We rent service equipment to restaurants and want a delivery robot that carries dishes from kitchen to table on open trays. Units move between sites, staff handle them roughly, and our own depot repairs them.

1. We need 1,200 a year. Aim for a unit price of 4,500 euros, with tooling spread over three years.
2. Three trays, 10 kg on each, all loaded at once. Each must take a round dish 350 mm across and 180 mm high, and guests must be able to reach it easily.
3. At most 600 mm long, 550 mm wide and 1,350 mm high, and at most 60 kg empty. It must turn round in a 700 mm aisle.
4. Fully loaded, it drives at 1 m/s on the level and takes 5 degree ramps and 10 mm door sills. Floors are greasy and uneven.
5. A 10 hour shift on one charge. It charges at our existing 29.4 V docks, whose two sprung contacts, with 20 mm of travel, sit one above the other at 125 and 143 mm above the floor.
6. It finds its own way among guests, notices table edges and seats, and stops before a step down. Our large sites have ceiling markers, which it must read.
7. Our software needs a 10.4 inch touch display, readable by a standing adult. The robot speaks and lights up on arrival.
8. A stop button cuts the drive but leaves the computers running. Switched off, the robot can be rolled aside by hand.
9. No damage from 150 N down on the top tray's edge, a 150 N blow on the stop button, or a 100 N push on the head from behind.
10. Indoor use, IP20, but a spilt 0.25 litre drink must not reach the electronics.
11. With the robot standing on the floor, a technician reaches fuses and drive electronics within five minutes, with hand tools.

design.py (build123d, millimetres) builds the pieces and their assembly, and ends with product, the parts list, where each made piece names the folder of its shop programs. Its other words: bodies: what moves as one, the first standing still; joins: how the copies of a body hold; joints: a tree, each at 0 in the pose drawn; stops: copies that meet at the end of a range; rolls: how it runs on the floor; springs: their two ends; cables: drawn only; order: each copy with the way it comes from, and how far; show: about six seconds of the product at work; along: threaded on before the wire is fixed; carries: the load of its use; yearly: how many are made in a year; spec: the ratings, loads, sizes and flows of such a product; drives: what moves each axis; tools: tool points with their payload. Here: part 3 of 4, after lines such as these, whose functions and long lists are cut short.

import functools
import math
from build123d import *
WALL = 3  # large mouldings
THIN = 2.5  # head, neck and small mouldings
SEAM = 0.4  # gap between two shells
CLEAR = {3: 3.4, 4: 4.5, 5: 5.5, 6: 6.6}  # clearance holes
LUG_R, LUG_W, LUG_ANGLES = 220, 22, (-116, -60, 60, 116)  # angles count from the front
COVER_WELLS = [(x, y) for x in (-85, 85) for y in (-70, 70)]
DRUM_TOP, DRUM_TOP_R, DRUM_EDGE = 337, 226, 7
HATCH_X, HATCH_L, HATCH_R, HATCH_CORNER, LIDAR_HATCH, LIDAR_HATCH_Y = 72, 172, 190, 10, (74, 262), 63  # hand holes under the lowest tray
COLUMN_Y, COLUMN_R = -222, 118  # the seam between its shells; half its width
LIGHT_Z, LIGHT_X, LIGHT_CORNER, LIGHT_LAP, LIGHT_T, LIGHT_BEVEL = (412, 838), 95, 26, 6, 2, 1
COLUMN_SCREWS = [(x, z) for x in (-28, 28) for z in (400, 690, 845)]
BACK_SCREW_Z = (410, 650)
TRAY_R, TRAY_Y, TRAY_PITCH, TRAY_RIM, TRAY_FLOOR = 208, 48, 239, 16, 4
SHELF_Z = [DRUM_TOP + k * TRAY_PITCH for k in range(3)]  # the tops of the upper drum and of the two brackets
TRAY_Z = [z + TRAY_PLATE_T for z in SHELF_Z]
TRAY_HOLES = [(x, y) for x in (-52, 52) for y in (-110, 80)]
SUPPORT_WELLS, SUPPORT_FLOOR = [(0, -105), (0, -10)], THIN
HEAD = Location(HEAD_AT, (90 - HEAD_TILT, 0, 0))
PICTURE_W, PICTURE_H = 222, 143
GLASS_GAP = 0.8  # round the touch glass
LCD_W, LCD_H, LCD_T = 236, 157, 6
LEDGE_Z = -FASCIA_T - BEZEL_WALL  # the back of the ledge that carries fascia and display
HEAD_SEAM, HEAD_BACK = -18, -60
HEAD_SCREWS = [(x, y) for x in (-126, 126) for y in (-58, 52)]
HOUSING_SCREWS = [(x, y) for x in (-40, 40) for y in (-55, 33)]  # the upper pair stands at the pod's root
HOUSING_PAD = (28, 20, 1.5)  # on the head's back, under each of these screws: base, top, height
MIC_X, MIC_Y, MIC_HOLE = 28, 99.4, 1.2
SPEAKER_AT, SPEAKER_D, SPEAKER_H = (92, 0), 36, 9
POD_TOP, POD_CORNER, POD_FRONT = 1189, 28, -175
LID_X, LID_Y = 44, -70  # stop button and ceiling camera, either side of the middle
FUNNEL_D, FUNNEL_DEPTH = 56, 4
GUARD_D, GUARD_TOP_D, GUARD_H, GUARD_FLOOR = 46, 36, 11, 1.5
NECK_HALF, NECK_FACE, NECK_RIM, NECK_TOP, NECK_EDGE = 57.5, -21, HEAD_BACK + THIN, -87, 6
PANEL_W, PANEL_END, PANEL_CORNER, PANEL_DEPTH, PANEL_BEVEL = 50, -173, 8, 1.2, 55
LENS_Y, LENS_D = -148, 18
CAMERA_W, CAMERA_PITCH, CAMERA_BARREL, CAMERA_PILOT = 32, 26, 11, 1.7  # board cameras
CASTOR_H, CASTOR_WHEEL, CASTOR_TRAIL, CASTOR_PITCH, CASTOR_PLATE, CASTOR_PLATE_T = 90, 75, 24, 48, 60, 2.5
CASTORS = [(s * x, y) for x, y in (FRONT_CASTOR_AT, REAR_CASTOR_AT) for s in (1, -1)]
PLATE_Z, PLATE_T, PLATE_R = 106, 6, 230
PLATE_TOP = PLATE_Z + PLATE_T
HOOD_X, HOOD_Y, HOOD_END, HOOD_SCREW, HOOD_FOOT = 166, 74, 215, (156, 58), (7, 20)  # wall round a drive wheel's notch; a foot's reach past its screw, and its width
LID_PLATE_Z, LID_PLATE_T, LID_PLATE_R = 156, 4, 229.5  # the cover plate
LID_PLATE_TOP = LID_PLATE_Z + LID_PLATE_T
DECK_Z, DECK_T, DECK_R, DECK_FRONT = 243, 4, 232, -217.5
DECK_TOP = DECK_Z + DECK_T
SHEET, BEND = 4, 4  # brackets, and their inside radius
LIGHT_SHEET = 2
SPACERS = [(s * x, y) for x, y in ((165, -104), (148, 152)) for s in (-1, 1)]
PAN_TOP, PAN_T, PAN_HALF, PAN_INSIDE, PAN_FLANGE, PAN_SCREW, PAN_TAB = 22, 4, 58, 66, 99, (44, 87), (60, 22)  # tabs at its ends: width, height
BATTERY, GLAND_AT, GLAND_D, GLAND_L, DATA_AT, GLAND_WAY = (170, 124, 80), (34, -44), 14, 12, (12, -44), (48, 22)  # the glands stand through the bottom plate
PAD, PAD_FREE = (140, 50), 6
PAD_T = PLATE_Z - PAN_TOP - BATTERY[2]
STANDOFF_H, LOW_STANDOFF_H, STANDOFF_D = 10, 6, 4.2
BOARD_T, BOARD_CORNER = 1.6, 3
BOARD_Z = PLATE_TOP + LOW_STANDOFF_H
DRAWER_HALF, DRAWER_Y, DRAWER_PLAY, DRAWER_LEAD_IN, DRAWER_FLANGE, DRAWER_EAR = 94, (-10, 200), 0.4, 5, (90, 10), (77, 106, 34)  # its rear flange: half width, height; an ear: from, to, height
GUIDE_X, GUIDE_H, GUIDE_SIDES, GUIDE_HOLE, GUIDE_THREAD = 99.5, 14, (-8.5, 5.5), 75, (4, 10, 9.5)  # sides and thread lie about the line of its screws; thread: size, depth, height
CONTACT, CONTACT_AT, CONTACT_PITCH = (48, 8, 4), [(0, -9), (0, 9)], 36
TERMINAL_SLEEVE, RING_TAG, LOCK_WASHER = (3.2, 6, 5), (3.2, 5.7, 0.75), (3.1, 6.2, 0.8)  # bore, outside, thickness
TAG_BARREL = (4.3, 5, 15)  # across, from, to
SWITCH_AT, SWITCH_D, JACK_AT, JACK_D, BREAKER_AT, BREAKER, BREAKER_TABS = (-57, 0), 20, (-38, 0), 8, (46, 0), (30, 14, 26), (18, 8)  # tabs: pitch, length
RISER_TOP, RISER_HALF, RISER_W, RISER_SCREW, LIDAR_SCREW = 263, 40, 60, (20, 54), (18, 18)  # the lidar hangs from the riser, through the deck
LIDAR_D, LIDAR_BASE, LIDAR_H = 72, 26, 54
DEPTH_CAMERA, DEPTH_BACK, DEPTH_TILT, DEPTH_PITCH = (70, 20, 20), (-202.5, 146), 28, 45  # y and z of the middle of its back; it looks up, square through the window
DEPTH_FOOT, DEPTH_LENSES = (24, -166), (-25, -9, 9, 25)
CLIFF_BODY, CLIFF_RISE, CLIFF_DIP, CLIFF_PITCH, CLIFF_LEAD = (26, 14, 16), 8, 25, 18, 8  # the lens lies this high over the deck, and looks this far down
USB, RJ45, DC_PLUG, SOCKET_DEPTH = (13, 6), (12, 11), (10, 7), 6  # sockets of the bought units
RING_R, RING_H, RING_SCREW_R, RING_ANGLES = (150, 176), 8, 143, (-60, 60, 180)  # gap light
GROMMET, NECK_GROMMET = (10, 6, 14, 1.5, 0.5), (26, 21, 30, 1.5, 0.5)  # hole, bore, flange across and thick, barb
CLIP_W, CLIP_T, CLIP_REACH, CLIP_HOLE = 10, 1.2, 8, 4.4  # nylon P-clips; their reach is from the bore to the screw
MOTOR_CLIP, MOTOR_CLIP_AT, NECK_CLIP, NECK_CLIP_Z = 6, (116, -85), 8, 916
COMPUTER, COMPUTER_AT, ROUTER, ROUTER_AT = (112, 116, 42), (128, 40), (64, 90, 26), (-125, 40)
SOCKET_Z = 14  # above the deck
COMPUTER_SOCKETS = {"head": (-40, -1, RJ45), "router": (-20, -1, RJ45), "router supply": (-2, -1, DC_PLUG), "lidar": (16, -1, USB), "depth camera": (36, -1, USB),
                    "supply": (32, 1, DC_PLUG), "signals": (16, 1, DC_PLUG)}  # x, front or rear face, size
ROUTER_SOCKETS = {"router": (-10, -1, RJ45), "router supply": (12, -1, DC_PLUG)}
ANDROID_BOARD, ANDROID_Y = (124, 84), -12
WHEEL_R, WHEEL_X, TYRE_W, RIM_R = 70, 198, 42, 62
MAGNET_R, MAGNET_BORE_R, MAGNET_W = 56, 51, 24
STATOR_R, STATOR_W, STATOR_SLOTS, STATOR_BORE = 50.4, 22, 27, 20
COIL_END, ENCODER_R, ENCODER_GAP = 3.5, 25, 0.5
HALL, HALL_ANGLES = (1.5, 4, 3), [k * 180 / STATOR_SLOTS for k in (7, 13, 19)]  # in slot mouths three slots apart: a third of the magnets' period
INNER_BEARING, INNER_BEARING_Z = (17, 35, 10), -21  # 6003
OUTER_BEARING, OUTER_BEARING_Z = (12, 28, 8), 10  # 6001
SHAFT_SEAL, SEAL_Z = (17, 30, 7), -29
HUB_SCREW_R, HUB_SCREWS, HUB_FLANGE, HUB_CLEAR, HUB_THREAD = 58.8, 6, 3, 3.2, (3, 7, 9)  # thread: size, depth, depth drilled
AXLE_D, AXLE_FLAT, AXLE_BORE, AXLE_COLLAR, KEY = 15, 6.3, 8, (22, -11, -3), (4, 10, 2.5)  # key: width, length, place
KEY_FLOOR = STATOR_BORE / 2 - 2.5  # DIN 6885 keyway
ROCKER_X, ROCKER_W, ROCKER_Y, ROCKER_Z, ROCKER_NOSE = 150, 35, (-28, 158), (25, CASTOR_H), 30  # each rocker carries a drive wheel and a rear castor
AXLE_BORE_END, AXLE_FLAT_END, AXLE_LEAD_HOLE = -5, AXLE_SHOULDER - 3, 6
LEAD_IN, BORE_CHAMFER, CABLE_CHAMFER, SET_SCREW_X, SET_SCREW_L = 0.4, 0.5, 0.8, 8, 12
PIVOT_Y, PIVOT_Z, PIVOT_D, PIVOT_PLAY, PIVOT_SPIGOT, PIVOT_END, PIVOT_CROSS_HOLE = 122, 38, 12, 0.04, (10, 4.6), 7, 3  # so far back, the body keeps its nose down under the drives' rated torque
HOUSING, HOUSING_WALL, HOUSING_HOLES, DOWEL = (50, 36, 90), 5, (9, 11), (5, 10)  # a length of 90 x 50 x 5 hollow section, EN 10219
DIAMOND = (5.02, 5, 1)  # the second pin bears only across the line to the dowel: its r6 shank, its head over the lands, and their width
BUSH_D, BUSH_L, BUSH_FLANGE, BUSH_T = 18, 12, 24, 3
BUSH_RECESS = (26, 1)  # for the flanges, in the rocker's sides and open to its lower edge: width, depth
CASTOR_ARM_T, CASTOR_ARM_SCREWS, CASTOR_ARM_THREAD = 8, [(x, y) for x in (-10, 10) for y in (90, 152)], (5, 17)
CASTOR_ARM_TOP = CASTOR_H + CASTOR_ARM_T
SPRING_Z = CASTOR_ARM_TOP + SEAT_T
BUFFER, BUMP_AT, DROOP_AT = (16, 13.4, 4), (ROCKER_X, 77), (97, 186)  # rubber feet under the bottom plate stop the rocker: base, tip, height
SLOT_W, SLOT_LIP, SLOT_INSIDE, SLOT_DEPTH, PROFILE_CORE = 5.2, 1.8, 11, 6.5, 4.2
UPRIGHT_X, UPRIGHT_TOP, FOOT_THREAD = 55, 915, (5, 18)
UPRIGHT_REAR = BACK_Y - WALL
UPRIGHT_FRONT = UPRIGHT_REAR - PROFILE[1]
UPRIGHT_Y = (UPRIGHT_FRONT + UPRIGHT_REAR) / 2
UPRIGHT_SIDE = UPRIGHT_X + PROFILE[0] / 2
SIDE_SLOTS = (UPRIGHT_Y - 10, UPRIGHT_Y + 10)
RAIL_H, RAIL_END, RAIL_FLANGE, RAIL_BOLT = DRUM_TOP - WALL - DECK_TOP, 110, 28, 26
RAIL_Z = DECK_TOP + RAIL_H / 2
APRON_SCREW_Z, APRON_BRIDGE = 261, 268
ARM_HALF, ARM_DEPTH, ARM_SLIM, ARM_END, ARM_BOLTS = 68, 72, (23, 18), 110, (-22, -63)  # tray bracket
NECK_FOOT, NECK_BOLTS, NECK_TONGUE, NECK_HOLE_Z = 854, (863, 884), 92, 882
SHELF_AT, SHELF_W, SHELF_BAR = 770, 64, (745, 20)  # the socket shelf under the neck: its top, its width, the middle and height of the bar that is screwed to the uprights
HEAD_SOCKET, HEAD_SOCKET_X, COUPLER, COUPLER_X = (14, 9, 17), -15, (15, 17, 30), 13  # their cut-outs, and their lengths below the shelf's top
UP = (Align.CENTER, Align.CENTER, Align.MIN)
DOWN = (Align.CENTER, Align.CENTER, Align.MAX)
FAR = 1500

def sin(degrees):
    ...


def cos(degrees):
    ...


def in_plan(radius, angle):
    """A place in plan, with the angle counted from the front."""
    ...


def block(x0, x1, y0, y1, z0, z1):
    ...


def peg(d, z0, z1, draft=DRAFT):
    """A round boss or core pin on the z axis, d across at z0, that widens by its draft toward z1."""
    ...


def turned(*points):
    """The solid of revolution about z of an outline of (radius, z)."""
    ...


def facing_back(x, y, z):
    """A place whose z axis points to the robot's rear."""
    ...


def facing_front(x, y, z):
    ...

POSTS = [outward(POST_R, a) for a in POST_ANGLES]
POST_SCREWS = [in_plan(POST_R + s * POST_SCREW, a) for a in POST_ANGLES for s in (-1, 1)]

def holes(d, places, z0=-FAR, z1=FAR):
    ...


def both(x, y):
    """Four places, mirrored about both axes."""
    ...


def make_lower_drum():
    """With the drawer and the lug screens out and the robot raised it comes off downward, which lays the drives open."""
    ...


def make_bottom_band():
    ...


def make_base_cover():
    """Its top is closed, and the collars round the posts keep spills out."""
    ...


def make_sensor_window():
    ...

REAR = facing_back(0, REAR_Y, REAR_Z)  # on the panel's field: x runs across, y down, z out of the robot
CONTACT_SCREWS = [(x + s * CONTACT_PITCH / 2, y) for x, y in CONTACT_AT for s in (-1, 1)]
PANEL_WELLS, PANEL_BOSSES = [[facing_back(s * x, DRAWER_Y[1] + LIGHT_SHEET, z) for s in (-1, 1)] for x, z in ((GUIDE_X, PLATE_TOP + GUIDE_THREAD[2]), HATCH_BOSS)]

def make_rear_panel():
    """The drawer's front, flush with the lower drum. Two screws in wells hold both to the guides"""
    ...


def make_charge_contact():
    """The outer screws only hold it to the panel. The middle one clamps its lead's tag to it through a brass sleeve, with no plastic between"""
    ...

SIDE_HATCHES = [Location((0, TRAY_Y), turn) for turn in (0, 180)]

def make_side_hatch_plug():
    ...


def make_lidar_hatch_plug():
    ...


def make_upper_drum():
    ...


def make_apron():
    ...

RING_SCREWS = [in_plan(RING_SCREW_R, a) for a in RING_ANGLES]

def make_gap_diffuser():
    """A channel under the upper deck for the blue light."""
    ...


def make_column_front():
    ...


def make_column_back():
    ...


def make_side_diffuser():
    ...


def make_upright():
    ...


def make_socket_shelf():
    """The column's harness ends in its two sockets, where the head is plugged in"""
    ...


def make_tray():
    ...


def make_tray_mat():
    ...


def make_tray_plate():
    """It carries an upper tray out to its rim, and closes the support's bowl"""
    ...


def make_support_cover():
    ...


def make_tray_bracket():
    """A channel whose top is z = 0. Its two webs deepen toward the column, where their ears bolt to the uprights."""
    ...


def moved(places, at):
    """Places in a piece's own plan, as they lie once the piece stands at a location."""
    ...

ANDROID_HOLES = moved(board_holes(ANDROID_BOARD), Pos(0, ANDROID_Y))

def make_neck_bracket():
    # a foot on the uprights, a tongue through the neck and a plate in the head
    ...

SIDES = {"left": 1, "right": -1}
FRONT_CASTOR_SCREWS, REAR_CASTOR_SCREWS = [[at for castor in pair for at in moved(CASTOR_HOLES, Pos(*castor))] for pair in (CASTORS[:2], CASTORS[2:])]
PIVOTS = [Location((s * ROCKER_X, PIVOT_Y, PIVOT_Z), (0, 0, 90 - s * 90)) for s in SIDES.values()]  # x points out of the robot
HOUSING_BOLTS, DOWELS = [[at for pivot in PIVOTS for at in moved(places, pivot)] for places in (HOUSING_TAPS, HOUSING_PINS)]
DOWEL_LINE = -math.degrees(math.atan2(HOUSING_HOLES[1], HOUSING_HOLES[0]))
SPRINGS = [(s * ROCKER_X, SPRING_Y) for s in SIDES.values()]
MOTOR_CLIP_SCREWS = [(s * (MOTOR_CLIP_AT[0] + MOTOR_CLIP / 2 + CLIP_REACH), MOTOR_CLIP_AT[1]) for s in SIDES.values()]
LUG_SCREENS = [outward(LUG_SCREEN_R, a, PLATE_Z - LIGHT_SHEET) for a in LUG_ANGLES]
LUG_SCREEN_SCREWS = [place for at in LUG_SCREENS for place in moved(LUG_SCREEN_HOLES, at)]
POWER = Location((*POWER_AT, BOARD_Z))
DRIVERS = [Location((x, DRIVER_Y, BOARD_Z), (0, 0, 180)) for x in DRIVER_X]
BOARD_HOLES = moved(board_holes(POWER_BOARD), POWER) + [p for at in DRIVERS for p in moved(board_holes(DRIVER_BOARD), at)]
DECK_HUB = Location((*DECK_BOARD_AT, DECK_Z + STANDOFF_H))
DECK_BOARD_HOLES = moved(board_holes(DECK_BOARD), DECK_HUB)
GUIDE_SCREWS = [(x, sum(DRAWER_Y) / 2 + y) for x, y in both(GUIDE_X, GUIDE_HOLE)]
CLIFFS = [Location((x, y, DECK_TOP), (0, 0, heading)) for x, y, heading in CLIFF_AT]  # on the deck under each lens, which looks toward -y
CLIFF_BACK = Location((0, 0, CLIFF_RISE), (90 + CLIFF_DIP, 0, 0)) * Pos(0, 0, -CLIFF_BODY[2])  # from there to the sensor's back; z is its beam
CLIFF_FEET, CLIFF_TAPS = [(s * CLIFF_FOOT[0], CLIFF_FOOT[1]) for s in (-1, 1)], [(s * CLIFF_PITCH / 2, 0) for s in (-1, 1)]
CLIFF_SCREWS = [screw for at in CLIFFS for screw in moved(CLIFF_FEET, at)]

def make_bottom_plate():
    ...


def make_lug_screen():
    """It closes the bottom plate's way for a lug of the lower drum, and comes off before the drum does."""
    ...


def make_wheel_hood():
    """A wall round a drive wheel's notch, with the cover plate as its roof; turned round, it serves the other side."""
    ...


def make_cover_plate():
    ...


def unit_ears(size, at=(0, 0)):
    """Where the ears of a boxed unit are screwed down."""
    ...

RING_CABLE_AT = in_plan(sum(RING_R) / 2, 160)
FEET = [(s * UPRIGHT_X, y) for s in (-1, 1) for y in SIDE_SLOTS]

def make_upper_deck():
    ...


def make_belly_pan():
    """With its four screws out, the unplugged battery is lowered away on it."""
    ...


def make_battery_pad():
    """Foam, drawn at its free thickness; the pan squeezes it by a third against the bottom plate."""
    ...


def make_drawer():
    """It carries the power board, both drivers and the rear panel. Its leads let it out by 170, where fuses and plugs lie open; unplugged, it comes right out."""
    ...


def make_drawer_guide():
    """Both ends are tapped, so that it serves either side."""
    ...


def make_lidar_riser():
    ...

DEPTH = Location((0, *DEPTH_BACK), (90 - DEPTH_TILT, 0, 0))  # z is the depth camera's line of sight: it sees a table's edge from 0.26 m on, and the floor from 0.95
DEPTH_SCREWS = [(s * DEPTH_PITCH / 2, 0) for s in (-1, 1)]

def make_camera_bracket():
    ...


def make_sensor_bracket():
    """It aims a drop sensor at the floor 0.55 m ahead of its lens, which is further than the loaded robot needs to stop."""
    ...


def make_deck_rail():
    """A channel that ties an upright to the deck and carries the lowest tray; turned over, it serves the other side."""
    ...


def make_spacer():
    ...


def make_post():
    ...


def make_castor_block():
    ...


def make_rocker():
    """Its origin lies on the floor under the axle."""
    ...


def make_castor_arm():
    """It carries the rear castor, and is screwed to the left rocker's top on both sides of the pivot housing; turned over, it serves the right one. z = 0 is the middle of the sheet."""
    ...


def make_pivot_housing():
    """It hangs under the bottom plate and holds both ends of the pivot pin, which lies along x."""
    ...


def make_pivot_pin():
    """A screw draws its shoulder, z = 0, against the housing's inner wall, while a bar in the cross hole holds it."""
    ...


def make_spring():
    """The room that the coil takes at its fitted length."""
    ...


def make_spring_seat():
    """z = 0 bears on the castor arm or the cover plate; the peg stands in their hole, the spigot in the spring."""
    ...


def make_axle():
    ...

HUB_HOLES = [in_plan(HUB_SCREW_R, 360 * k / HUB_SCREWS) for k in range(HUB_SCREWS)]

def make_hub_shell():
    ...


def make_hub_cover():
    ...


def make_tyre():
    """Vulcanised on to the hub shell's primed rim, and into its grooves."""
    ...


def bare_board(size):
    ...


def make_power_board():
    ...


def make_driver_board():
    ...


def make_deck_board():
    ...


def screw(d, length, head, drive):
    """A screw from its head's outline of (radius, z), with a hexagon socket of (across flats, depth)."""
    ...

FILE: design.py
def button_screw(d, length):
    """ISO 7380."""
    across, high, key = {4: (7.6, 2.2, 2.5), 5: (9.5, 2.75, 3), 6: (10.5, 3.3, 4)}[d]
    r = across / 2
    return screw(d, length, [(d / 2, 0), (r, 0), (r, 0.15 * high), (0.9 * r, 0.42 * high), (0.7 * r, 0.74 * high), (0.46 * r, high)], (key, 0.55 * high))


def sunk_screw(d, length):
    """ISO 10642."""
    return screw(d, length, [(d / 2, -0.62 * d), (1.12 * d, 0)], ({4: 2.5, 5: 3}[d], 0.38 * d))


def pan_screw(d, length, across, high, pointed=False):
    """ISO 7045, or with a point a thread-forming screw."""
    tip = [(0.1 * d, -length), (d / 2, 0.8 * d - length)] if pointed else [(0.38 * d, -length), (d / 2, 0.12 * d - length)]
    with BuildPart() as part:
        add(turned((0, -length), *tip, (d / 2, 0), (across / 2, 0), (across / 2, 0.5 * high), (0.32 * across, high), (0, high)))
        with Locations((0, 0, high), Location((0, 0, high), (0, 0, 90))):
            Box(0.5 * across, 0.12 * across, high, mode=Mode.SUBTRACT)
    return part.part


def make_m6_screw():
    return button_screw(6, 12)


def make_pan_screw():
    return button_screw(5, 8)


def make_castor_screw():
    return button_screw(6, 8)


def make_block_screw():
    return button_screw(6, 25)


def make_m5_screw():
    return button_screw(5, 8)


def make_bracket_screw():
    return button_screw(5, 10)


def make_foot_screw():
    return button_screw(5, 20)


def make_m4_screw():
    return button_screw(4, 6)


def make_rail_screw():
    return button_screw(4, 8)


def make_cover_screw():
    return button_screw(4, 8)


def make_drawer_screw():
    return button_screw(4, 12)


def make_tray_screw():
    return sunk_screw(4, 16)


def make_apron_screw():
    return sunk_screw(5, 12)


def make_m3_screw():
    return pan_screw(3, 6, 5.6, 2.4)


def make_terminal_screw():
    return pan_screw(3, 10, 5.6, 2.4)


def make_shell_screw():
    return pan_screw(3.5, 13, 6.6, 2.9, True)


def make_neck_screw():
    return pan_screw(3.5, 16, 6.6, 2.9, True)


def make_camera_screw():
    return pan_screw(2.2, 6.5, 4.2, 1.8, True)


def make_hub_screw():
    return screw(3, 8, [(1.5, 0), (2.75, 0), (2.75, 2.7), (2.5, 3)], (2.5, 1.6))


def make_set_screw():
    return screw(6, SET_SCREW_L, [(3, 0)], (3, 3))

def thin_nut(d, flats, high):
    with BuildPart() as part:
        with BuildSketch():
            RegularPolygon(flats / 2, 6, major_radius=False)
        extrude(amount=high)
        add(turned((d / 2, 0), (flats / 2, 0), (0.6 * flats, 0.06 * flats), (0.6 * flats, high - 0.06 * flats), (flats / 2, high), (d / 2, high)), mode=Mode.INTERSECT)
    return part.part


def make_jack_nut():
    return thin_nut(JACK_D, 13, 4)


def make_slot_nut():
    """For slot 5; z = 0 bears under the lips, x runs along the slot."""
    half = [(2.4, 0.8), (2.4, 0), (4, 0), (4, -2.4), (2.7, -3.7)]
    with BuildPart() as part:
        with BuildSketch(Plane.YZ.offset(-4)):
            Polygon(*half[::-1], *[(-y, z) for y, z in half], align=None)
        extrude(amount=11.5)
        with Locations((5.9, 0, -3.5)):
            Sphere(1)  # the sprung ball
        Hole(5 / 2)
    return part.part


def sleeve(bore, outside, z0, z1):
    with BuildPart() as part:
        with Locations((0, 0, z0)):
            Cylinder(outside / 2, z1 - z0, align=UP)
            Cylinder(bore / 2, z1 - z0, align=UP, mode=Mode.SUBTRACT)
    return part.part


WASHER_T = 1.6


def make_pivot_washer():
    return sleeve(6.4, 18, 0, WASHER_T)


def make_dowel():
    with BuildPart() as part:
        Cylinder(DOWEL[0] / 2, DOWEL[1], align=UP)
        chamfer(part.edges().filter_by(GeomType.CIRCLE), 0.5)
    return part.part


def make_diamond_pin():
    """Its round shank is pressed into the housing's wall; its lands face along y."""
    shank, head, land = DIAMOND
    with BuildPart() as part:
        Cylinder(shank / 2, DOWEL[1], align=UP)
        chamfer(part.edges().filter_by(GeomType.CIRCLE), 0.5)
        with BuildSketch(Plane.XY.offset(HOUSING_WALL)):
            Circle(DOWEL[0])
            with BuildSketch(mode=Mode.SUBTRACT):
                half = [(land / 2, head / 2), (0.35 * head, 0), (land / 2, -head / 2)]
                Polygon(*half[::-1], *[(-x, y) for x, y in half], align=None)
                Circle(head / 2, mode=Mode.INTERSECT)
        extrude(amount=DOWEL[1], mode=Mode.SUBTRACT)
    return part.part


def make_buffer():
    base, tip, high = BUFFER
    return turned((0, 0), (0, -high), (tip / 2, -high), (base / 2, 0))


def grommet(neck, bore, flange, thick, barb, panel):
    return turned((neck / 2, 0), (neck / 2 + barb, 0), (neck / 2 - barb, -2 * thick), (bore / 2, -2 * thick), (bore / 2, panel + thick),
                  (flange / 2 - 0.8, panel + thick), (flange / 2, panel), (neck / 2, panel))


def make_grommet():
    return grommet(*GROMMET, DECK_T)


def make_neck_grommet():
    return grommet(*NECK_GROMMET, SHEET)


CLIP_GRIP = 2 * CLIP_T + 0.2


def p_clip(d):
    """The cable runs along y above x = 0; the screw is at +x."""
    r, bend, upper, end = (d + CLIP_T) / 2, 1 + CLIP_T / 2, CLIP_GRIP - CLIP_T / 2, d / 2 + CLIP_REACH + 5
    fall = math.degrees(math.asin((d / 2 + CLIP_T - upper - bend) / (r + bend)))
    with BuildPart() as part:
        with BuildLine(Plane.XZ) as path:
            Line((end, CLIP_T / 2), (0, CLIP_T / 2))
            CenterArc((0, d / 2 + CLIP_T), r, -90, -270 - fall)
            CenterArc(((r + bend) * cos(fall), upper + bend), bend, 180 - fall, 90 + fall)
            Line(((r + bend) * cos(fall), upper), (end, upper))
        with BuildSketch(Plane((end, 0, CLIP_T / 2), (0, 1, 0), (-1, 0, 0))):
            Rectangle(CLIP_W, CLIP_T)
        sweep(path=path.line)
        add(holes(CLIP_HOLE, [(d / 2 + CLIP_REACH, 0)]), mode=Mode.SUBTRACT)
        fillet(part.edges().filter_by(Axis.Z).group_by(Axis.X)[-1], 0.4 * CLIP_W)
    return part.part


def make_motor_clip():
    return p_clip(MOTOR_CLIP)


def make_neck_clip():
    return p_clip(NECK_CLIP)


def make_lead_sleeve():
    return sleeve(AXLE_LEAD_HOLE - 1, AXLE_LEAD_HOLE, AXLE_BORE / 2, AXLE_COLLAR[0] / 2 + 3)


def make_standoff():
    return sleeve(3, STANDOFF_D, 0, STANDOFF_H)


def make_low_standoff():
    return sleeve(3, STANDOFF_D, 0, LOW_STANDOFF_H)


def make_terminal_sleeve():
    return sleeve(*TERMINAL_SLEEVE[:2], 0, TERMINAL_SLEEVE[2])


def make_lock_washer():
    """DIN 127 B, as it lies when pressed flat."""
    with BuildPart() as part:
        add(sleeve(*LOCK_WASHER[:2], 0, LOCK_WASHER[2]))
        Box(LOCK_WASHER[1], 0.3, 2 * LOCK_WASHER[2], align=(Align.MIN, Align.CENTER, Align.CENTER), mode=Mode.SUBTRACT)
    return part.part


TAG_WIRE = (TAG_BARREL[2], 0, TAG_BARREL[0] / 2 - 0.5)


def make_ring_tag():
    """The wire leaves along +x."""
    (bore, outside, t), (d, start, end) = RING_TAG, TAG_BARREL
    with BuildPart() as part:
        with BuildSketch():
            Circle(outside / 2)
            Rectangle(start + 1, 3, align=(Align.MIN, Align.CENTER))
            Circle(bore / 2, mode=Mode.SUBTRACT)
        extrude(amount=t)
        with BuildSketch(Plane.YZ.offset(start)):
            with Locations(TAG_WIRE[1:]):
                Circle(d / 2)
        extrude(amount=end - start)
    return part.part


def make_cover_bearing_inner_ring():
    return sleeve(INNER_BEARING[0], 22.8, 0, INNER_BEARING[2])


def make_cover_bearing_outer_ring():
    return sleeve(23.3, INNER_BEARING[1], 0, INNER_BEARING[2])


def make_shell_bearing_inner_ring():
    return sleeve(OUTER_BEARING[0], 17.1, 0, OUTER_BEARING[2])


def make_shell_bearing_outer_ring():
    return sleeve(17.7, OUTER_BEARING[1], 0, OUTER_BEARING[2])


def make_shaft_seal():
    r, rim, high = SHAFT_SEAL[0] / 2, SHAFT_SEAL[1] / 2, SHAFT_SEAL[2]
    return turned((r + 1, 0), (rim, 0), (rim, high), (rim - 1.5, high), (rim - 1.5, 1.5), (r + 2.2, 1.5), (r + 2.2, high - 1), (r + 0.8, high - 1), (r, high - 2.2))


def make_bush():
    bore = PIVOT_D / 2 + 0.01
    return turned((bore, BUSH_T), (BUSH_FLANGE / 2, BUSH_T), (BUSH_FLANGE / 2, 0), (BUSH_D / 2, 0), (BUSH_D / 2, BUSH_T - BUSH_L + 0.4), (BUSH_D / 2 - 0.4, BUSH_T - BUSH_L), (bore, BUSH_T - BUSH_L))


def make_key():
    with BuildPart() as part:
        with BuildSketch():
            SlotOverall(KEY[1], KEY[0])
        extrude(amount=KEY[0])
        chamfer(part.faces().sort_by(Axis.Z)[0].edges() + part.faces().sort_by(Axis.Z)[-1].edges(), 0.2)
    return part.part


HALLS = [Rot(0, 0, a) * Pos(STATOR_R - HALL[0] / 2 - 0.05, 0, -STATOR_W / 2) for a in HALL_ANGLES]
HALL_BOARD_Z = -STATOR_W / 2 - COIL_END


def make_stator():
    """The laminations on their pressed hub."""
    with BuildPart() as part:
        with BuildSketch():
            Circle(STATOR_R)
            Circle(STATOR_R - 2, mode=Mode.SUBTRACT)
            with PolarLocations(STATOR_R - 1, STATOR_SLOTS, 180 / STATOR_SLOTS):
                Rectangle(4, 2, mode=Mode.SUBTRACT)
            with PolarLocations(42, STATOR_SLOTS):
                Rectangle(14, 4.6)
            Circle(36)
            Circle(31, mode=Mode.SUBTRACT)
        extrude(amount=STATOR_W / 2, both=True)
        with Locations(*HALLS):  # notches for the Hall sensors
            Box(HALL[0] + 0.2, HALL[1] + 0.2, HALL[2] + 0.2, align=UP, mode=Mode.SUBTRACT)
        add(turned((STATOR_BORE / 2, AXLE_COLLAR[2]), (15, AXLE_COLLAR[2]), (15, 1), (31.5, 1), (31.5, 4), (15, 4), (15, 8), (STATOR_BORE / 2, 8)))
        add(block(-KEY[0] / 2, KEY[0] / 2, 0, STATOR_BORE / 2 + 1.8, -20, 20), mode=Mode.SUBTRACT)
    return part.part


def make_winding():
    with BuildPart() as part:
        with BuildSketch(Plane.YZ.offset(36.8)):
            RectangleRounded(8.2, STATOR_W + 2 * COIL_END, COIL_END)
            Rectangle(4.6, STATOR_W, mode=Mode.SUBTRACT)
        coil = extrude(amount=11, mode=Mode.PRIVATE)
        with PolarLocations(0, STATOR_SLOTS):
            add(coil)
        add(sleeve(68.4, 76, -STATOR_W / 2 - 2.4, -STATOR_W / 2 - 0.4))  # the wires from coil to coil
    return part.part


def make_hall_board():
    """A sector on the coil ends. Its three Hall sensors stand in slot mouths at the air gap, and its read head at the encoder ring's rim."""
    first, last = HALL_ANGLES[0] - 10, HALL_ANGLES[-1] + 10
    with BuildPart() as part:
        with BuildSketch(Plane.XY.offset(HALL_BOARD_Z)):
            Circle(STATOR_R - 0.1)
            Circle(ENCODER_R + 1, mode=Mode.SUBTRACT)
            Polygon((0, 0), *[(2 * STATOR_R * cos(a), 2 * STATOR_R * sin(a)) for a in (first, last)], align=None, mode=Mode.INTERSECT)
        extrude(amount=-BOARD_T)
        with Locations(*HALLS):
            Box(*HALL, align=UP)
            Box(0.4, 3, COIL_END, align=DOWN)  # its legs
        with Locations(Rot(0, 0, first + 20) * Pos(ENCODER_R + ENCODER_GAP, 0, HALL_BOARD_Z)):
            Box(3, 5, 3, align=(Align.MIN, Align.CENTER, Align.MIN))
    return part.part


def make_magnet_ring():
    with BuildPart() as part:
        with BuildSketch():
            Circle(MAGNET_R - 0.03)
            Circle(MAGNET_BORE_R, mode=Mode.SUBTRACT)
            with PolarLocations(MAGNET_BORE_R, 30):
                Rectangle(5, 1, mode=Mode.SUBTRACT)  # gaps between the magnets
        extrude(amount=MAGNET_W / 2, both=True)
    return part.part


def make_encoder_ring():
    end = INNER_BEARING_Z + INNER_BEARING[2]
    return sleeve(INNER_BEARING[1] + 8.06, 2 * ENCODER_R, end - 5, end)


def make_castor_plate():
    with BuildPart() as part:
        Box(CASTOR_PLATE, CASTOR_PLATE, CASTOR_PLATE_T, align=DOWN)
        fillet(part.edges().filter_by(Axis.Z), 5)
        with GridLocations(CASTOR_PITCH, CASTOR_PITCH, 2, 2):
            Hole(6.2 / 2)
        add(turned((0, -2), (14.4, -2), (18.4, -5.6), (4, -5.6), (4, -12.2), (5.8, -12.2), (3.6, -14), (0, -14)))  # upper race and king pin
    return part.part


CASTOR_AXLE = Location((-CASTOR_TRAIL, 0, CASTOR_WHEEL / 2 - CASTOR_H), (90, 0, 0))


def make_castor_fork():
    top, inside = -10, 29
    with BuildPart() as part:
        with BuildSketch(Plane.YZ):
            with Locations((0, top - CASTOR_H)):
                RectangleRounded(inside + 4, 2 * CASTOR_H, 5)
                RectangleRounded(inside, 2 * CASTOR_H - 4, 3, mode=Mode.SUBTRACT)
        extrude(amount=100, both=True)
        with BuildSketch(Plane.XZ):
            axle = CASTOR_WHEEL / 2 - CASTOR_H
            Polygon((20, top), (-20, top), (-CASTOR_TRAIL - 9.5, axle), (-CASTOR_TRAIL + 7, axle - 6), (20, top - 8), align=None)
            with Locations((-CASTOR_TRAIL, axle)):
                Circle(9.8)
        extrude(amount=50, both=True, mode=Mode.INTERSECT)
        add(turned((0, top), (20, top), (18.4, top + 4), (0, top + 4)))  # lower race
        add(holes(8.2, [(0, 0)], -22, 0), mode=Mode.SUBTRACT)
        with Locations(CASTOR_AXLE):
            Cylinder(4, inside + 4)
        for side in (-1, 1):  # the axle's riveted heads
            with BuildSketch(Plane((-CASTOR_TRAIL, side * (inside / 2 + 2), axle), (1, 0, 0), (0, side, 0))):
                Circle(6.5)
            extrude(amount=1.5)
    return part.part


def make_castor_wheel():
    r = CASTOR_WHEEL / 2
    half = [(4.1, 14.3), (9, 14.3), (9, 5), (27, 5), (27, 11.4), (30, 11.4), (30, 12), (r, 12)]
    with BuildPart() as part:
        with BuildSketch(Plane(CASTOR_AXLE * Rot(90, 0, 0))) as section:
            Polygon(*[(x, -y) for x, y in half], *half[::-1], align=None)
            fillet(section.vertices().group_by(Axis.X)[-1], 5)
        revolve(axis=Axis(CASTOR_AXLE.position, (0, 1, 0)))
    return part.part


def make_battery():
    with BuildPart() as part:
        Box(*BATTERY, align=UP)
        fillet(part.edges(), 4)
        for at, d in ((GLAND_AT, GLAND_D), (DATA_AT, GLAND_D / 2)):  # glands of the power and the data lead
            with Locations((*at, BATTERY[2])):
                Cylinder(d / 2, GLAND_L, align=UP)
    return part.part


def make_lidar():
    r = LIDAR_D / 2
    with BuildPart() as part:
        add(turned((0, 0), (r, 0), (r, LIDAR_BASE), (r - 2, LIDAR_BASE), (r - 2, LIDAR_BASE + 1), (r - 1, LIDAR_BASE + 1), (r - 3, LIDAR_H - 3), (r - 6, LIDAR_H), (0, LIDAR_H)))
        add(holes(3, both(*LIDAR_SCREW), 0, 6), mode=Mode.SUBTRACT)
        Box(*USB, SOCKET_DEPTH, align=UP, mode=Mode.SUBTRACT)
    return part.part


DEPTH_SOCKET = (DEPTH_CAMERA[0] / 2, 0, 10)


def make_depth_camera():
    with BuildPart() as part:
        with BuildSketch():
            RectangleRounded(*DEPTH_CAMERA[:2], 9)
        extrude(amount=DEPTH_CAMERA[2])
        add(holes(7, [(x, 0) for x in DEPTH_LENSES], DEPTH_CAMERA[2] - 0.6, 40) + holes(3, DEPTH_SCREWS, 0, 6), mode=Mode.SUBTRACT)
        with Locations(DEPTH_SOCKET):
            Box(2 * SOCKET_DEPTH, USB[1], USB[0], mode=Mode.SUBTRACT)
    return part.part


def make_cliff_sensor():
    """z = 0 is its back, where its lead leaves."""
    with BuildPart() as part:
        Box(*CLIFF_BODY, align=UP)
        fillet(part.edges().filter_by(Axis.Z), 2)
        add(holes(5, [(-3.5, 0), (3.5, 0)], CLIFF_BODY[2] - 0.6, FAR) + holes(3, CLIFF_TAPS, 0, 6), mode=Mode.SUBTRACT)
    return part.part


def snap_in_socket(size, plug):
    """z = 0 is the panel's face; a plug goes into each end."""
    wide, deep, length = size
    with BuildPart() as part:
        Box(*size, align=DOWN)
        Box(wide + 3, deep + 3, 1.5, align=UP)
        with BuildSketch(Plane.XZ):  # sprung wings
            for s in (-1, 1):
                Polygon(*[(s * (wide / 2 - 1), -LIGHT_SHEET), (s * (wide / 2 - 1), -12), (s * wide / 2, -12), (s * (wide / 2 + 0.8), -LIGHT_SHEET)][::s], align=None)
        extrude(amount=2.5, both=True)
        with Locations((0, 0, 0), (0, 0, -length)):
            Box(*plug, 2 * SOCKET_DEPTH, mode=Mode.SUBTRACT)
    return part.part


def make_head_socket():
    return snap_in_socket(HEAD_SOCKET, (11.5, 7))


def make_coupler():
    return snap_in_socket(COUPLER, RJ45)


def boxed_unit(size, sockets):
    """A case with two screw-down flanges."""
    with BuildPart() as part:
        Box(*size, align=UP)
        fillet(part.edges().filter_by(Axis.Z), 4)
        Box(size[0] - 24, size[1] + 28, 2, align=UP)
        add(holes(CLEAR[4], unit_ears(size)), mode=Mode.SUBTRACT)
        for x, face, (wide, high) in sockets.values():
            with Locations((x, face * size[1] / 2, SOCKET_Z)):
                Box(wide, 2 * SOCKET_DEPTH, high, mode=Mode.SUBTRACT)
    return part.part


def make_computer():
    with BuildPart() as part:
        add(boxed_unit(COMPUTER, COMPUTER_SOCKETS))
        with Locations((0, 0, COMPUTER[2])):
            with GridLocations(8, 0, 12, 1):
                Box(5, COMPUTER[1], 10, align=DOWN, mode=Mode.SUBTRACT)  # cooling fins
    return part.part


def make_router():
    with BuildPart() as part:
        add(boxed_unit(ROUTER, ROUTER_SOCKETS))
        with Locations((-18, -15, ROUTER[2]), (-18, 15, ROUTER[2])):
            add(peg(7, 48, 0, 1.5))  # aerials
    return part.part


def make_android_board():
    with BuildPart() as part:
        add(bare_board(ANDROID_BOARD))
        with Locations((0, 0, BOARD_T)):
            Box(40, 40, 10, align=UP)  # heat sink
            with GridLocations(0, ANDROID_BOARD[1] - 10, 1, 2):
                Box(96, 9, 8, align=UP)  # rows of sockets
    return part.part


def make_display():
    """Its frame lies behind the bezel's ledge, and its touch glass flush in the fascia."""
    with BuildPart() as part:
        Box(LCD_W, LCD_H, LCD_T, align=DOWN)
        Box(PICTURE_W - 2 * GLASS_GAP, PICTURE_H - 2 * GLASS_GAP, -LEDGE_Z, align=UP)
    return part.part


def make_camera():
    """z = 0 is the front of its board."""
    r = LENS_D / 2
    with BuildPart() as part:
        Box(CAMERA_W, CAMERA_W, BOARD_T, align=DOWN)
        with BuildSketch(Plane.XZ):
            with BuildLine():
                Polyline((0, CAMERA_BARREL + 2), (0, 0), (r, 0), (r, CAMERA_BARREL + 0.6), (r - 1.5, CAMERA_BARREL + 0.6))
                RadiusArc((r - 1.5, CAMERA_BARREL + 0.6), (0, CAMERA_BARREL + 2), -21)
            make_face()
        revolve(axis=Axis.Z)
        with GridLocations(CAMERA_PITCH, 0, 2, 1):
            Hole(2.5 / 2)
    return part.part


def make_speaker():
    r = SPEAKER_D / 2
    return turned((r - 2.5, 0), (r, 0), (r, 2), (r - 5, 5), (9, 5), (9, SPEAKER_H), (0, SPEAKER_H), (0, 2), (6, 3), (r - 2.5, 1))


def make_microphone_board():
    """Its origin lies between its two ports, which its tape seals to the bezel's holes; the capsules sit over them."""
    with BuildPart() as part:
        with Locations((0, -4)):
            Box(2 * MIC_X + 12, 10, BOARD_T, align=DOWN)
        with Locations((0, -0.25)):
            with GridLocations(2 * MIC_X, 0, 2, 1):
                Box(3.4, 2.5, BOARD_T + 1, align=DOWN)
        add(holes(0.8, [(-MIC_X, 0), (MIC_X, 0)], -BOARD_T - 0.3, 0), mode=Mode.SUBTRACT)
    return part.part


def make_light_strip():
    length = LIGHT_Z[1] - LIGHT_Z[0]
    with BuildPart() as part:
        Box(length, 10, 0.6, align=UP)
        with GridLocations(length / 25, 0, 25, 1):
            Box(5, 5, 2, align=UP)
    return part.part


def make_light_ring():
    r = sum(RING_R) / 2
    with BuildPart() as part:
        add(sleeve(2 * r - 10, 2 * r + 10, 0, 1))
        with PolarLocations(r, 36, 5):
            Box(4, 4, 2.4, align=UP)
    return part.part


STOP_PANEL, STOP_TRAVEL, STOP_RISE = THIN - 0.5 + GUARD_FLOOR, 4, 20.5


def make_stop_body():
    return turned((0, -9.5), (8, -9.5), (8, 0), (13.5, 0), (13.5, 6), (12.5, 7), (10.15, 7), (10.15, 1), (0, 1))


def make_stop_head():
    with BuildPart() as part:
        with BuildSketch(Plane.XZ) as section:
            with BuildLine():
                Polyline((0, STOP_RISE), (0, 1 + STOP_TRAVEL), (10, 1 + STOP_TRAVEL), (10, 12), (15.5, 12), (15.5, 16))
                RadiusArc((15.5, 16), (0, STOP_RISE), -29)
            make_face()
            fillet(section.vertices().group_by(Axis.X)[-1], 1.5)
        revolve(axis=Axis.Z)
    return part.part


def make_stop_nut():
    with BuildPart() as part:
        add(sleeve(16, 20, -STOP_PANEL - 4, -STOP_PANEL))
        with PolarLocations(10, 12):
            Hole(1)
    return part.part


def make_stop_contacts():
    with BuildPart() as part:
        add(block(-10, 10, -10, 10, -15.5, -9.5))
        with GridLocations(8.8, 0, 2, 1):
            add(block(-4.25, 4.25, -8.9, 8.9, -28, -15.5))
        with GridLocations(8.8, 13.3, 2, 2):
            add(block(-1.4, 1.4, -0.25, 0.25, -34, -28))
    return part.part


def make_power_switch():
    r = SWITCH_D / 2 - 0.15
    with BuildPart() as part:
        add(turned((0, -14), (r, -14), (r, 0), (11.5, 0), (11.5, 1), (10.5, 2), (8.3, 2), (8, 3), (0, 3.5)))
        with BuildSketch(Plane.XZ):  # sprung wings
            for s in (-1, 1):
                Polygon(*[(s * (r - 1), -THIN), (s * (r - 1), -13), (s * (r - 0.2), -13), (s * (r + 0.7), -THIN)][::s], align=None)
        extrude(amount=2.5, both=True)
        with GridLocations(0, 7, 1, 2):
            add(block(-2.4, 2.4, -0.4, 0.4, -22, -14))
    return part.part


def make_breaker():
    length, width, deep = BREAKER
    with BuildPart() as part:
        Box(*BREAKER, align=DOWN)
        Box(length + 4, width + 4, 1.5, align=UP)
        with BuildSketch(Plane.XZ):  # the rocker
            Polygon((-11, 1.5), (11, 1.5), (11, 2), (0, 2.5), (-11, 5), align=None)
        extrude(amount=width / 2 - 1.5, both=True)
        with BuildSketch(Plane.XZ):  # sprung wings
            for s in (-1, 1):
                Polygon(*[(s * (length / 2 - 1), -THIN), (s * (length / 2 - 1), -13), (s * length / 2, -13), (s * (length / 2 + 0.7), -THIN)][::s], align=None)
        extrude(amount=3, both=True)
        with Locations((0, 0, -deep)):
            with GridLocations(BREAKER_TABS[0], 0, 2, 1):
                Box(0.8, 6.3, BREAKER_TABS[1], align=DOWN)
    return part.part


def make_charge_jack():
    return turned((0, -13), (3.25, -13), (3.25, -8), (4, -8), (4, 0), (5, 0), (5, 2), (2.9, 2), (2.9, -7), (1.05, -7), (1.05, 1), (0, 1))


# ---------------------------------------------------------------- where the pieces go

def on_top(places, z):
    """Screws that go down."""
    return [Location((x, y, z)) for x, y in places]


def from_below(places, z):
    return [Location((x, y, z), (180, 0, 0)) for x, y in places]


def in_slot(x, y, z, out):
    """A slot nut behind the profile's face at (x, y, z); out points away from the profile."""
    return Location(Plane((x, y, z), (0, 0, 1), out)) * Pos(0, 0, -SLOT_LIP)


def over_slot(x, y, z, out, grip):
    return Location(Plane((x, y, z), (0, 0, 1), out)) * Pos(0, 0, grip)


HUBS = [Location(Plane((s * WHEEL_X, 0, WHEEL_R), (0, s, 0), (s, 0, 0))) for s in SIDES.values()]
PINS = [pivot * Location((HOUSING_WALL - HOUSING[0] / 2, 0, 0), (0, 90, 0)) for pivot in PIVOTS]  # z points out of the robot
CASTOR_PLACES = [Location((x, y, CASTOR_H), (0, 0, -90)) for x, y in CASTORS]
TERMINALS = [REAR * at for at in from_below(CONTACT_AT, 0)]  # on each contact's back; z points into the robot
TAGS = [at * Pos(0, 0, TERMINAL_SLEEVE[2]) for at in TERMINALS]
STOP = Location((LID_X, LID_Y, POD_TOP + STOP_PANEL))
CAMERAS = [HEAD * Pos(0, LENS_Y, NECK_FACE - PANEL_DEPTH - CAMERA_BARREL), Location((-LID_X, LID_Y, POD_TOP + THIN - FUNNEL_DEPTH - CAMERA_BARREL))]
ANDROID_Z = NECK_RIM + STANDOFF_H
MICS = HEAD * Pos(0, MIC_Y, LEDGE_Z)
GUIDES = [Location(Plane((s * GUIDE_X, sum(DRAWER_Y) / 2, PLATE_TOP), (s, 0, 0), (0, -s, 0))) for s in SIDES.values()]
FORWARD, BACKWARD = (0, -1, 0), (0, 1, 0)
RAIL_BOLTS = [(s * UPRIGHT_SIDE, y, RAIL_Z + k * RAIL_BOLT, (s, 0, 0)) for s in SIDES.values() for y in SIDE_SLOTS for k in (-1, 1)]
BACK_BOLTS = [(s * UPRIGHT_X, UPRIGHT_REAR, z, BACKWARD) for s in SIDES.values() for z in BACK_SCREW_Z]
TRAY_BOLTS = [(s * UPRIGHT_X, UPRIGHT_REAR, z + drop, BACKWARD) for z in SHELF_Z[1:] for s in SIDES.values() for drop in ARM_BOLTS]
HEAD_BOLTS = [(s * UPRIGHT_X, UPRIGHT_FRONT, z, FORWARD) for s in SIDES.values() for z in NECK_BOLTS]
APRON_BOLTS = [(s * UPRIGHT_X, UPRIGHT_FRONT, APRON_SCREW_Z, FORWARD) for s in SIDES.values()]
SHELF_BOLTS = [(s * UPRIGHT_X, UPRIGHT_FRONT, SHELF_BAR[0], FORWARD) for s in SIDES.values()]
SLOT_NUTS = RAIL_BOLTS + BACK_BOLTS + TRAY_BOLTS + HEAD_BOLTS + APRON_BOLTS + SHELF_BOLTS
LIGHT_MIDDLE = sum(LIGHT_Z) / 2
NECK_FRONT = UPRIGHT_FRONT - SHEET

# Each list names the screws of one job, in the order in which they are numbered.
M6_SCREWS = {"spacer feet": from_below(SPACERS, PLATE_Z), "cover plate": on_top(SPACERS, LID_PLATE_TOP),
             **{f"{side} pivot": [pin * Location((0, 0, -HOUSING_WALL - WASHER_T), (180, 0, 0))] for side, pin in zip(SIDES, PINS)}}
BRACKET_SCREWS = {job: [over_slot(*bolt, SHEET) for bolt in bolts] for job, bolts in
                  (("left rail", RAIL_BOLTS[:4]), ("right rail", RAIL_BOLTS[4:]), ("tray brackets", TRAY_BOLTS), ("neck", HEAD_BOLTS))}
BRACKET_SCREWS["pivot housings"] = on_top(HOUSING_BOLTS, PLATE_TOP)
FRAME_SCREWS = {"uprights": from_below(FEET, DECK_Z), "post feet": from_below(POST_SCREWS, LID_PLATE_Z), "post heads": on_top(POST_SCREWS, DECK_TOP), "guides": on_top(GUIDE_SCREWS, PLATE_TOP + GUIDE_H),
                **{f"{side} arm": on_top(moved(CASTOR_ARM_SCREWS, Pos(s * ROCKER_X, 0)), CASTOR_ARM_TOP) for side, s in SIDES.items()}}
M4_SCREWS = {"wheel hoods": on_top(both(*HOOD_SCREW), PLATE_TOP + LIGHT_SHEET), "lug screens": from_below(LUG_SCREEN_SCREWS, PLATE_Z - LIGHT_SHEET),
             "sensor brackets": on_top(CLIFF_SCREWS, DECK_TOP + LIGHT_SHEET),
             "camera bracket": on_top([(s * DEPTH_FOOT[0], DEPTH_FOOT[1]) for s in (-1, 1)], LID_PLATE_TOP + LIGHT_SHEET), "riser": on_top(both(*RISER_SCREW), DECK_TOP + LIGHT_SHEET),
             "gap diffuser": from_below(RING_SCREWS, DECK_Z - 2), "computers": on_top(unit_ears(COMPUTER, COMPUTER_AT) + unit_ears(ROUTER, ROUTER_AT), DECK_TOP + 2)}
COVER_SCREWS = {"lower drum": from_below([in_plan(LUG_R, a) for a in LUG_ANGLES], LID_PLATE_Z - WALL), "base cover": on_top(COVER_WELLS, LID_PLATE_TOP + WALL),
                "head housing": [HEAD * at for at in from_below(HOUSING_SCREWS, HEAD_BACK - HOUSING_PAD[2])], "motor clips": from_below(MOTOR_CLIP_SCREWS, PLATE_Z - CLIP_GRIP),
                "neck clip": [facing_front(NECK_CLIP / 2 + CLIP_REACH, NECK_FRONT - CLIP_GRIP, NECK_CLIP_Z)]}
M3_SCREWS = {"boards": on_top(BOARD_HOLES, BOARD_Z + BOARD_T), "deck board": on_top(DECK_BOARD_HOLES, DECK_Z + STANDOFF_H + BOARD_T), "lidar": on_top(both(*LIDAR_SCREW), RISER_TOP + LIGHT_SHEET),
             "depth camera": [DEPTH * at for at in from_below(DEPTH_SCREWS, -LIGHT_SHEET)],
             **{f"drop sensor {n}": [place * CLIFF_BACK * at for at in from_below(CLIFF_TAPS, -LIGHT_SHEET)] for n, place in enumerate(CLIFFS, 1)},
             "contacts": [REAR * at for at in from_below(CONTACT_SCREWS, -THIN)],
             "android": [HEAD * at for at in on_top(ANDROID_HOLES, ANDROID_Z + BOARD_T)],
             "middle support": from_below(SUPPORT_WELLS, SHELF_Z[1] - SHEET - SUPPORT_FLOOR), "top support": from_below(SUPPORT_WELLS, SHELF_Z[2] - SHEET - SUPPORT_FLOOR)}

SHELL_SCREWS = {"column": [facing_back(x, COLUMN_Y + WALL, z) for x, z in COLUMN_SCREWS], "bezel": [HEAD * at for at in from_below(HEAD_SCREWS, HEAD_SEAM - WALL)],
                "rear panel": [at * Location((0, 0, -LIGHT_SHEET), (180, 0, 0)) for at in PANEL_BOSSES]}
SHORT_M5_SCREWS = {"column back": [over_slot(*bolt, WALL) for bolt in BACK_BOLTS], "socket shelf": [over_slot(*bolt, LIGHT_SHEET) for bolt in SHELF_BOLTS]}


def every(jobs):
    return [at for places in jobs.values() for at in places]


def copies(piece, places):
    return [at * piece for at in places]


if __name__ == "__main__":
    here = Location()
    assembly = Compound(children=[
        Location((0, 0, PLATE_Z)) * make_bottom_plate(),  # Bottom plate-1
        here * make_belly_pan(),  # Belly pan-1
        *copies(make_pan_screw(), from_below(both(*PAN_SCREW), PLATE_Z - PAN_T)),  # Pan screw with thread lock
        *copies(make_castor_block(), on_top(CASTORS[:2], CASTOR_H)),  # Castor block
        *copies(make_block_screw(), from_below(FRONT_CASTOR_SCREWS, CASTOR_H - CASTOR_PLATE_T)),  # Front castor screw with thread lock
        *copies(make_castor_screw(), from_below(REAR_CASTOR_SCREWS, CASTOR_H - CASTOR_PLATE_T)),  # Rear castor screw with thread lock
        *copies(make_motor_clip(), [Location(Plane((s * MOTOR_CLIP_AT[0], MOTOR_CLIP_AT[1], PLATE_Z), (s, 0, 0), (0, 0, -1))) for s in SIDES.values()]),  # Motor lead clip
        *copies(make_castor_plate(), CASTOR_PLACES),  # Castor plate
        *copies(make_castor_fork(), CASTOR_PLACES),  # Castor fork
        *copies(make_castor_wheel(), CASTOR_PLACES),  # Castor wheel
        *copies(make_spacer(), on_top(SPACERS, PLATE_TOP)),  # Spacer
        *copies(make_wheel_hood(), [Location((0, 0, 0), (0, 0, turn)) for turn in (0, 180)]),  # Wheel hood
        *copies(make_lug_screen(), LUG_SCREENS),  # Lug screen
        *copies(make_pivot_housing(), PIVOTS),  # Pivot housing
        *copies(make_dowel(), on_top(DOWELS[::2], PLATE_Z - HOUSING_WALL)),  # Dowel
        *copies(make_diamond_pin(), [at * Rot(0, 0, DOWEL_LINE) for at in on_top(DOWELS[1::2], PLATE_Z - HOUSING_WALL)]),  # Diamond pin
        *copies(make_pivot_pin(), PINS),  # Pivot pin
        *copies(make_pivot_washer(), [pin * Pos(0, 0, -HOUSING_WALL - WASHER_T) for pin in PINS]),  # Pivot washer
        *copies(make_buffer(), on_top([(s * x, y) for s in SIDES.values() for x, y in (BUMP_AT, DROOP_AT)], PLATE_Z)),  # Buffer
        *copies(make_spring(), on_top(SPRINGS, SPRING_Z)),  # Suspension spring
        *copies(make_spring_seat(), on_top(SPRINGS, CASTOR_ARM_TOP) + from_below(SPRINGS, LID_PLATE_Z)),  # Spring seat
        *copies(make_rocker(), [Location((s * ROCKER_X, 0, 0)) for s in SIDES.values()]),  # Rocker
        *copies(make_castor_arm(), [Location((0, 0, CASTOR_H + CASTOR_ARM_T / 2), (0, turn, 0)) for turn in (0, 180)]),  # Castor arm
        *copies(make_bush(), [pivot * Rot(0, turn, 0) * Pos(0, 0, ROCKER_W / 2 - BUSH_RECESS[1]) for pivot in PIVOTS for turn in (90, -90)]),  # Bush
        *copies(make_set_screw(), on_top([(s * ROCKER_X + x, 0) for s in SIDES.values() for x in (-SET_SCREW_X, SET_SCREW_X)], WHEEL_R + AXLE_FLAT + SET_SCREW_L)),  # Axle set screw with thread lock
        *copies(make_axle(), HUBS),  # Axle
        *copies(make_key(), [hub * Location(Plane((0, KEY_FLOOR, KEY[2]), (0, 0, 1), (0, 1, 0))) for hub in HUBS]),  # Stator key
        *copies(make_lead_sleeve(), [hub * facing(0, 0, sum(AXLE_COLLAR[1:]) / 2) for hub in HUBS for facing in (facing_back, facing_front)]),  # Lead sleeve
        *copies(make_stator(), HUBS),  # Motor stator
        *copies(make_winding(), HUBS),  # Stator winding
        *copies(make_hall_board(), HUBS),  # Hall and encoder board
        *copies(make_magnet_ring(), HUBS),  # Motor rotor
        *copies(make_encoder_ring(), HUBS),  # Encoder ring
        *copies(make_hub_shell(), HUBS),  # Hub shell
        *copies(make_hub_cover(), HUBS),  # Hub cover
        *copies(make_tyre(), HUBS),  # Tyre
        *copies(make_cover_bearing_inner_ring(), [hub * Pos(0, 0, INNER_BEARING_Z) for hub in HUBS]),  # Cover bearing inner ring
        *copies(make_cover_bearing_outer_ring(), [hub * Pos(0, 0, INNER_BEARING_Z) for hub in HUBS]),  # Cover bearing outer ring
        *copies(make_shell_bearing_inner_ring(), [hub * Pos(0, 0, OUTER_BEARING_Z) for hub in HUBS]),  # Shell bearing inner ring
        *copies(make_shell_bearing_outer_ring(), [hub * Pos(0, 0, OUTER_BEARING_Z) for hub in HUBS]),  # Shell bearing outer ring
        *copies(make_shaft_seal(), [hub * Pos(0, 0, SEAL_Z) for hub in HUBS]),  # Shaft seal
        *copies(make_hub_screw(), [hub * at for hub in HUBS for at in from_below(HUB_HOLES, -TYRE_W / 2 - HUB_FLANGE)]),  # Hub screw with thread lock
        Location((0, 0, PAN_TOP)) * make_battery(),  # Battery-1
        Location((0, 0, PAN_TOP + BATTERY[2] + PAD_T - PAD_FREE)) * make_battery_pad(),  # Battery pad-1
        *copies(make_drawer_guide(), GUIDES),  # Drawer guide
        here * make_drawer(),  # Drawer-1
        *copies(make_low_standoff(), on_top(BOARD_HOLES, PLATE_TOP)),  # Low standoff
        *copies(make_standoff(), on_top(DECK_BOARD_HOLES, DECK_Z) + [HEAD * at for at in on_top(ANDROID_HOLES, NECK_RIM)]),  # Standoff
        POWER * make_power_board(),  # Power board-1
        *copies(make_driver_board(), DRIVERS),  # Motor driver board
        here * make_rear_panel(),  # Rear panel-1
        *copies(make_drawer_screw(), [at * Pos(0, 0, WALL) for at in PANEL_WELLS]),  # Drawer screw
        *copies(make_charge_contact(), [REAR * at for at in on_top(CONTACT_AT, 0)]),  # Charge contact
        *copies(make_terminal_sleeve(), TERMINALS),  # Terminal sleeve
        *copies(make_ring_tag(), TAGS),  # Ring tag
        *copies(make_lock_washer(), [at * Pos(0, 0, RING_TAG[2]) for at in TAGS]),  # Lock washer
        *copies(make_terminal_screw(), [at * Pos(0, 0, RING_TAG[2] + LOCK_WASHER[2]) for at in TAGS]),  # Terminal screw
        REAR * Pos(*SWITCH_AT) * make_power_switch(),  # Power switch-1
        REAR * Pos(*BREAKER_AT) * make_breaker(),  # Circuit breaker-1
        REAR * Pos(*JACK_AT) * make_charge_jack(),  # Charge jack-1
        REAR * Pos(*JACK_AT, -THIN - 4) * make_jack_nut(),  # Jack nut-1
        Location((0, 0, LID_PLATE_Z)) * make_cover_plate(),  # Cover plate-1
        *copies(make_post(), [Pos(0, 0, LID_PLATE_TOP) * at for at in POSTS]),  # Post
        here * make_lidar_riser(),  # Lidar riser-1
        Location((0, 0, RISER_TOP), (180, 0, 0)) * make_lidar(),  # Lidar-1
        here * make_camera_bracket(),  # Camera bracket-1
        DEPTH * make_depth_camera(),  # Depth camera-1
        here * make_lower_drum(),  # Lower drum-1
        here * make_bottom_band(),  # Bottom band-1
        here * make_base_cover(),  # Base cover-1
        here * make_sensor_window(),  # Sensor window-1
        Location((0, 0, DECK_Z)) * make_upper_deck(),  # Upper deck-1
        Location((*RING_CABLE_AT, DECK_Z)) * make_grommet(),  # Grommet-1
        Location((0, 0, DECK_Z)) * make_gap_diffuser(),  # Gap diffuser-1
        Location((0, 0, DECK_Z - RING_H + 2)) * make_light_ring(),  # Gap light-1
        Location((*COMPUTER_AT, DECK_TOP)) * make_computer(),  # Navigation computer-1
        Location((*ROUTER_AT, DECK_TOP)) * make_router(),  # Router-1
        DECK_HUB * make_deck_board(),  # Deck board-1
        *copies(make_sensor_bracket(), CLIFFS),  # Sensor bracket
        *copies(make_cliff_sensor(), [at * CLIFF_BACK for at in CLIFFS]),  # Drop sensor
        here * make_socket_shelf(),  # Socket shelf-1
        Location((HEAD_SOCKET_X, UPRIGHT_Y, SHELF_AT)) * make_head_socket(),  # Head socket-1
        Location((COUPLER_X, UPRIGHT_Y, SHELF_AT)) * make_coupler(),  # Ethernet coupler-1
        *copies(make_upright(), on_top([(s * UPRIGHT_X, UPRIGHT_Y) for s in SIDES.values()], DECK_TOP)),  # Upright
        *copies(make_slot_nut(), [in_slot(*bolt) for bolt in SLOT_NUTS]),  # Slot nut
        *copies(make_deck_rail(), [Location((0, 0, RAIL_Z), (0, turn, 0)) for turn in (0, 180)]),  # Deck rail
        *copies(make_rail_screw(), from_below(TRAY_HOLES, DECK_Z)),  # Rail screw with thread lock
        *copies(make_light_strip(), [over_slot(s * UPRIGHT_SIDE, UPRIGHT_Y, LIGHT_MIDDLE, (s, 0, 0), 0) for s in SIDES.values()]),  # Side light
        here * make_upper_drum(),  # Upper drum-1
        *copies(make_side_hatch_plug(), [Pos(0, 0, DRUM_TOP) * at for at in SIDE_HATCHES]),  # Side hatch plug
        Location((0, LIDAR_HATCH_Y, DRUM_TOP)) * make_lidar_hatch_plug(),  # Lidar hatch plug-1
        here * make_apron(),  # Apron-1
        *copies(make_apron_screw(), [facing_front(x, COLUMN_Y + SEAM, z) for x, y, z, out in APRON_BOLTS]),  # Apron screw
        here * make_column_back(),  # Column back-1
        here * make_column_front(),  # Column front-1
        *copies(make_side_diffuser(), [Location(Plane((0, COLUMN_Y, LIGHT_MIDDLE), (s, 0, 0), (0, 0, -s))) for s in SIDES.values()]),  # Side diffuser
        *copies(make_tray_bracket(), [Location((0, 0, z)) for z in SHELF_Z[1:]]),  # Tray bracket
        *copies(make_support_cover(), [Location((0, 0, z)) for z in SHELF_Z[1:]]),  # Support cover
        *copies(make_tray_plate(), [Location((0, 0, z)) for z in SHELF_Z[1:]]),  # Tray plate
        *copies(make_tray(), [Location((0, TRAY_Y, z)) for z in TRAY_Z]),  # Tray
        *copies(make_tray_screw(), [at for z in TRAY_Z for at in on_top(TRAY_HOLES, z + TRAY_FLOOR)]),  # Tray screw
        *copies(make_tray_mat(), [Location((0, TRAY_Y, z + TRAY_FLOOR)) for z in TRAY_Z]),  # Tray mat
        here * make_neck_bracket(),  # Neck bracket-1
        facing_front(0, UPRIGHT_FRONT, NECK_HOLE_Z) * make_neck_grommet(),  # Neck grommet-1
        facing_front(0, NECK_FRONT, NECK_CLIP_Z) * make_neck_clip(),  # Harness clip-1
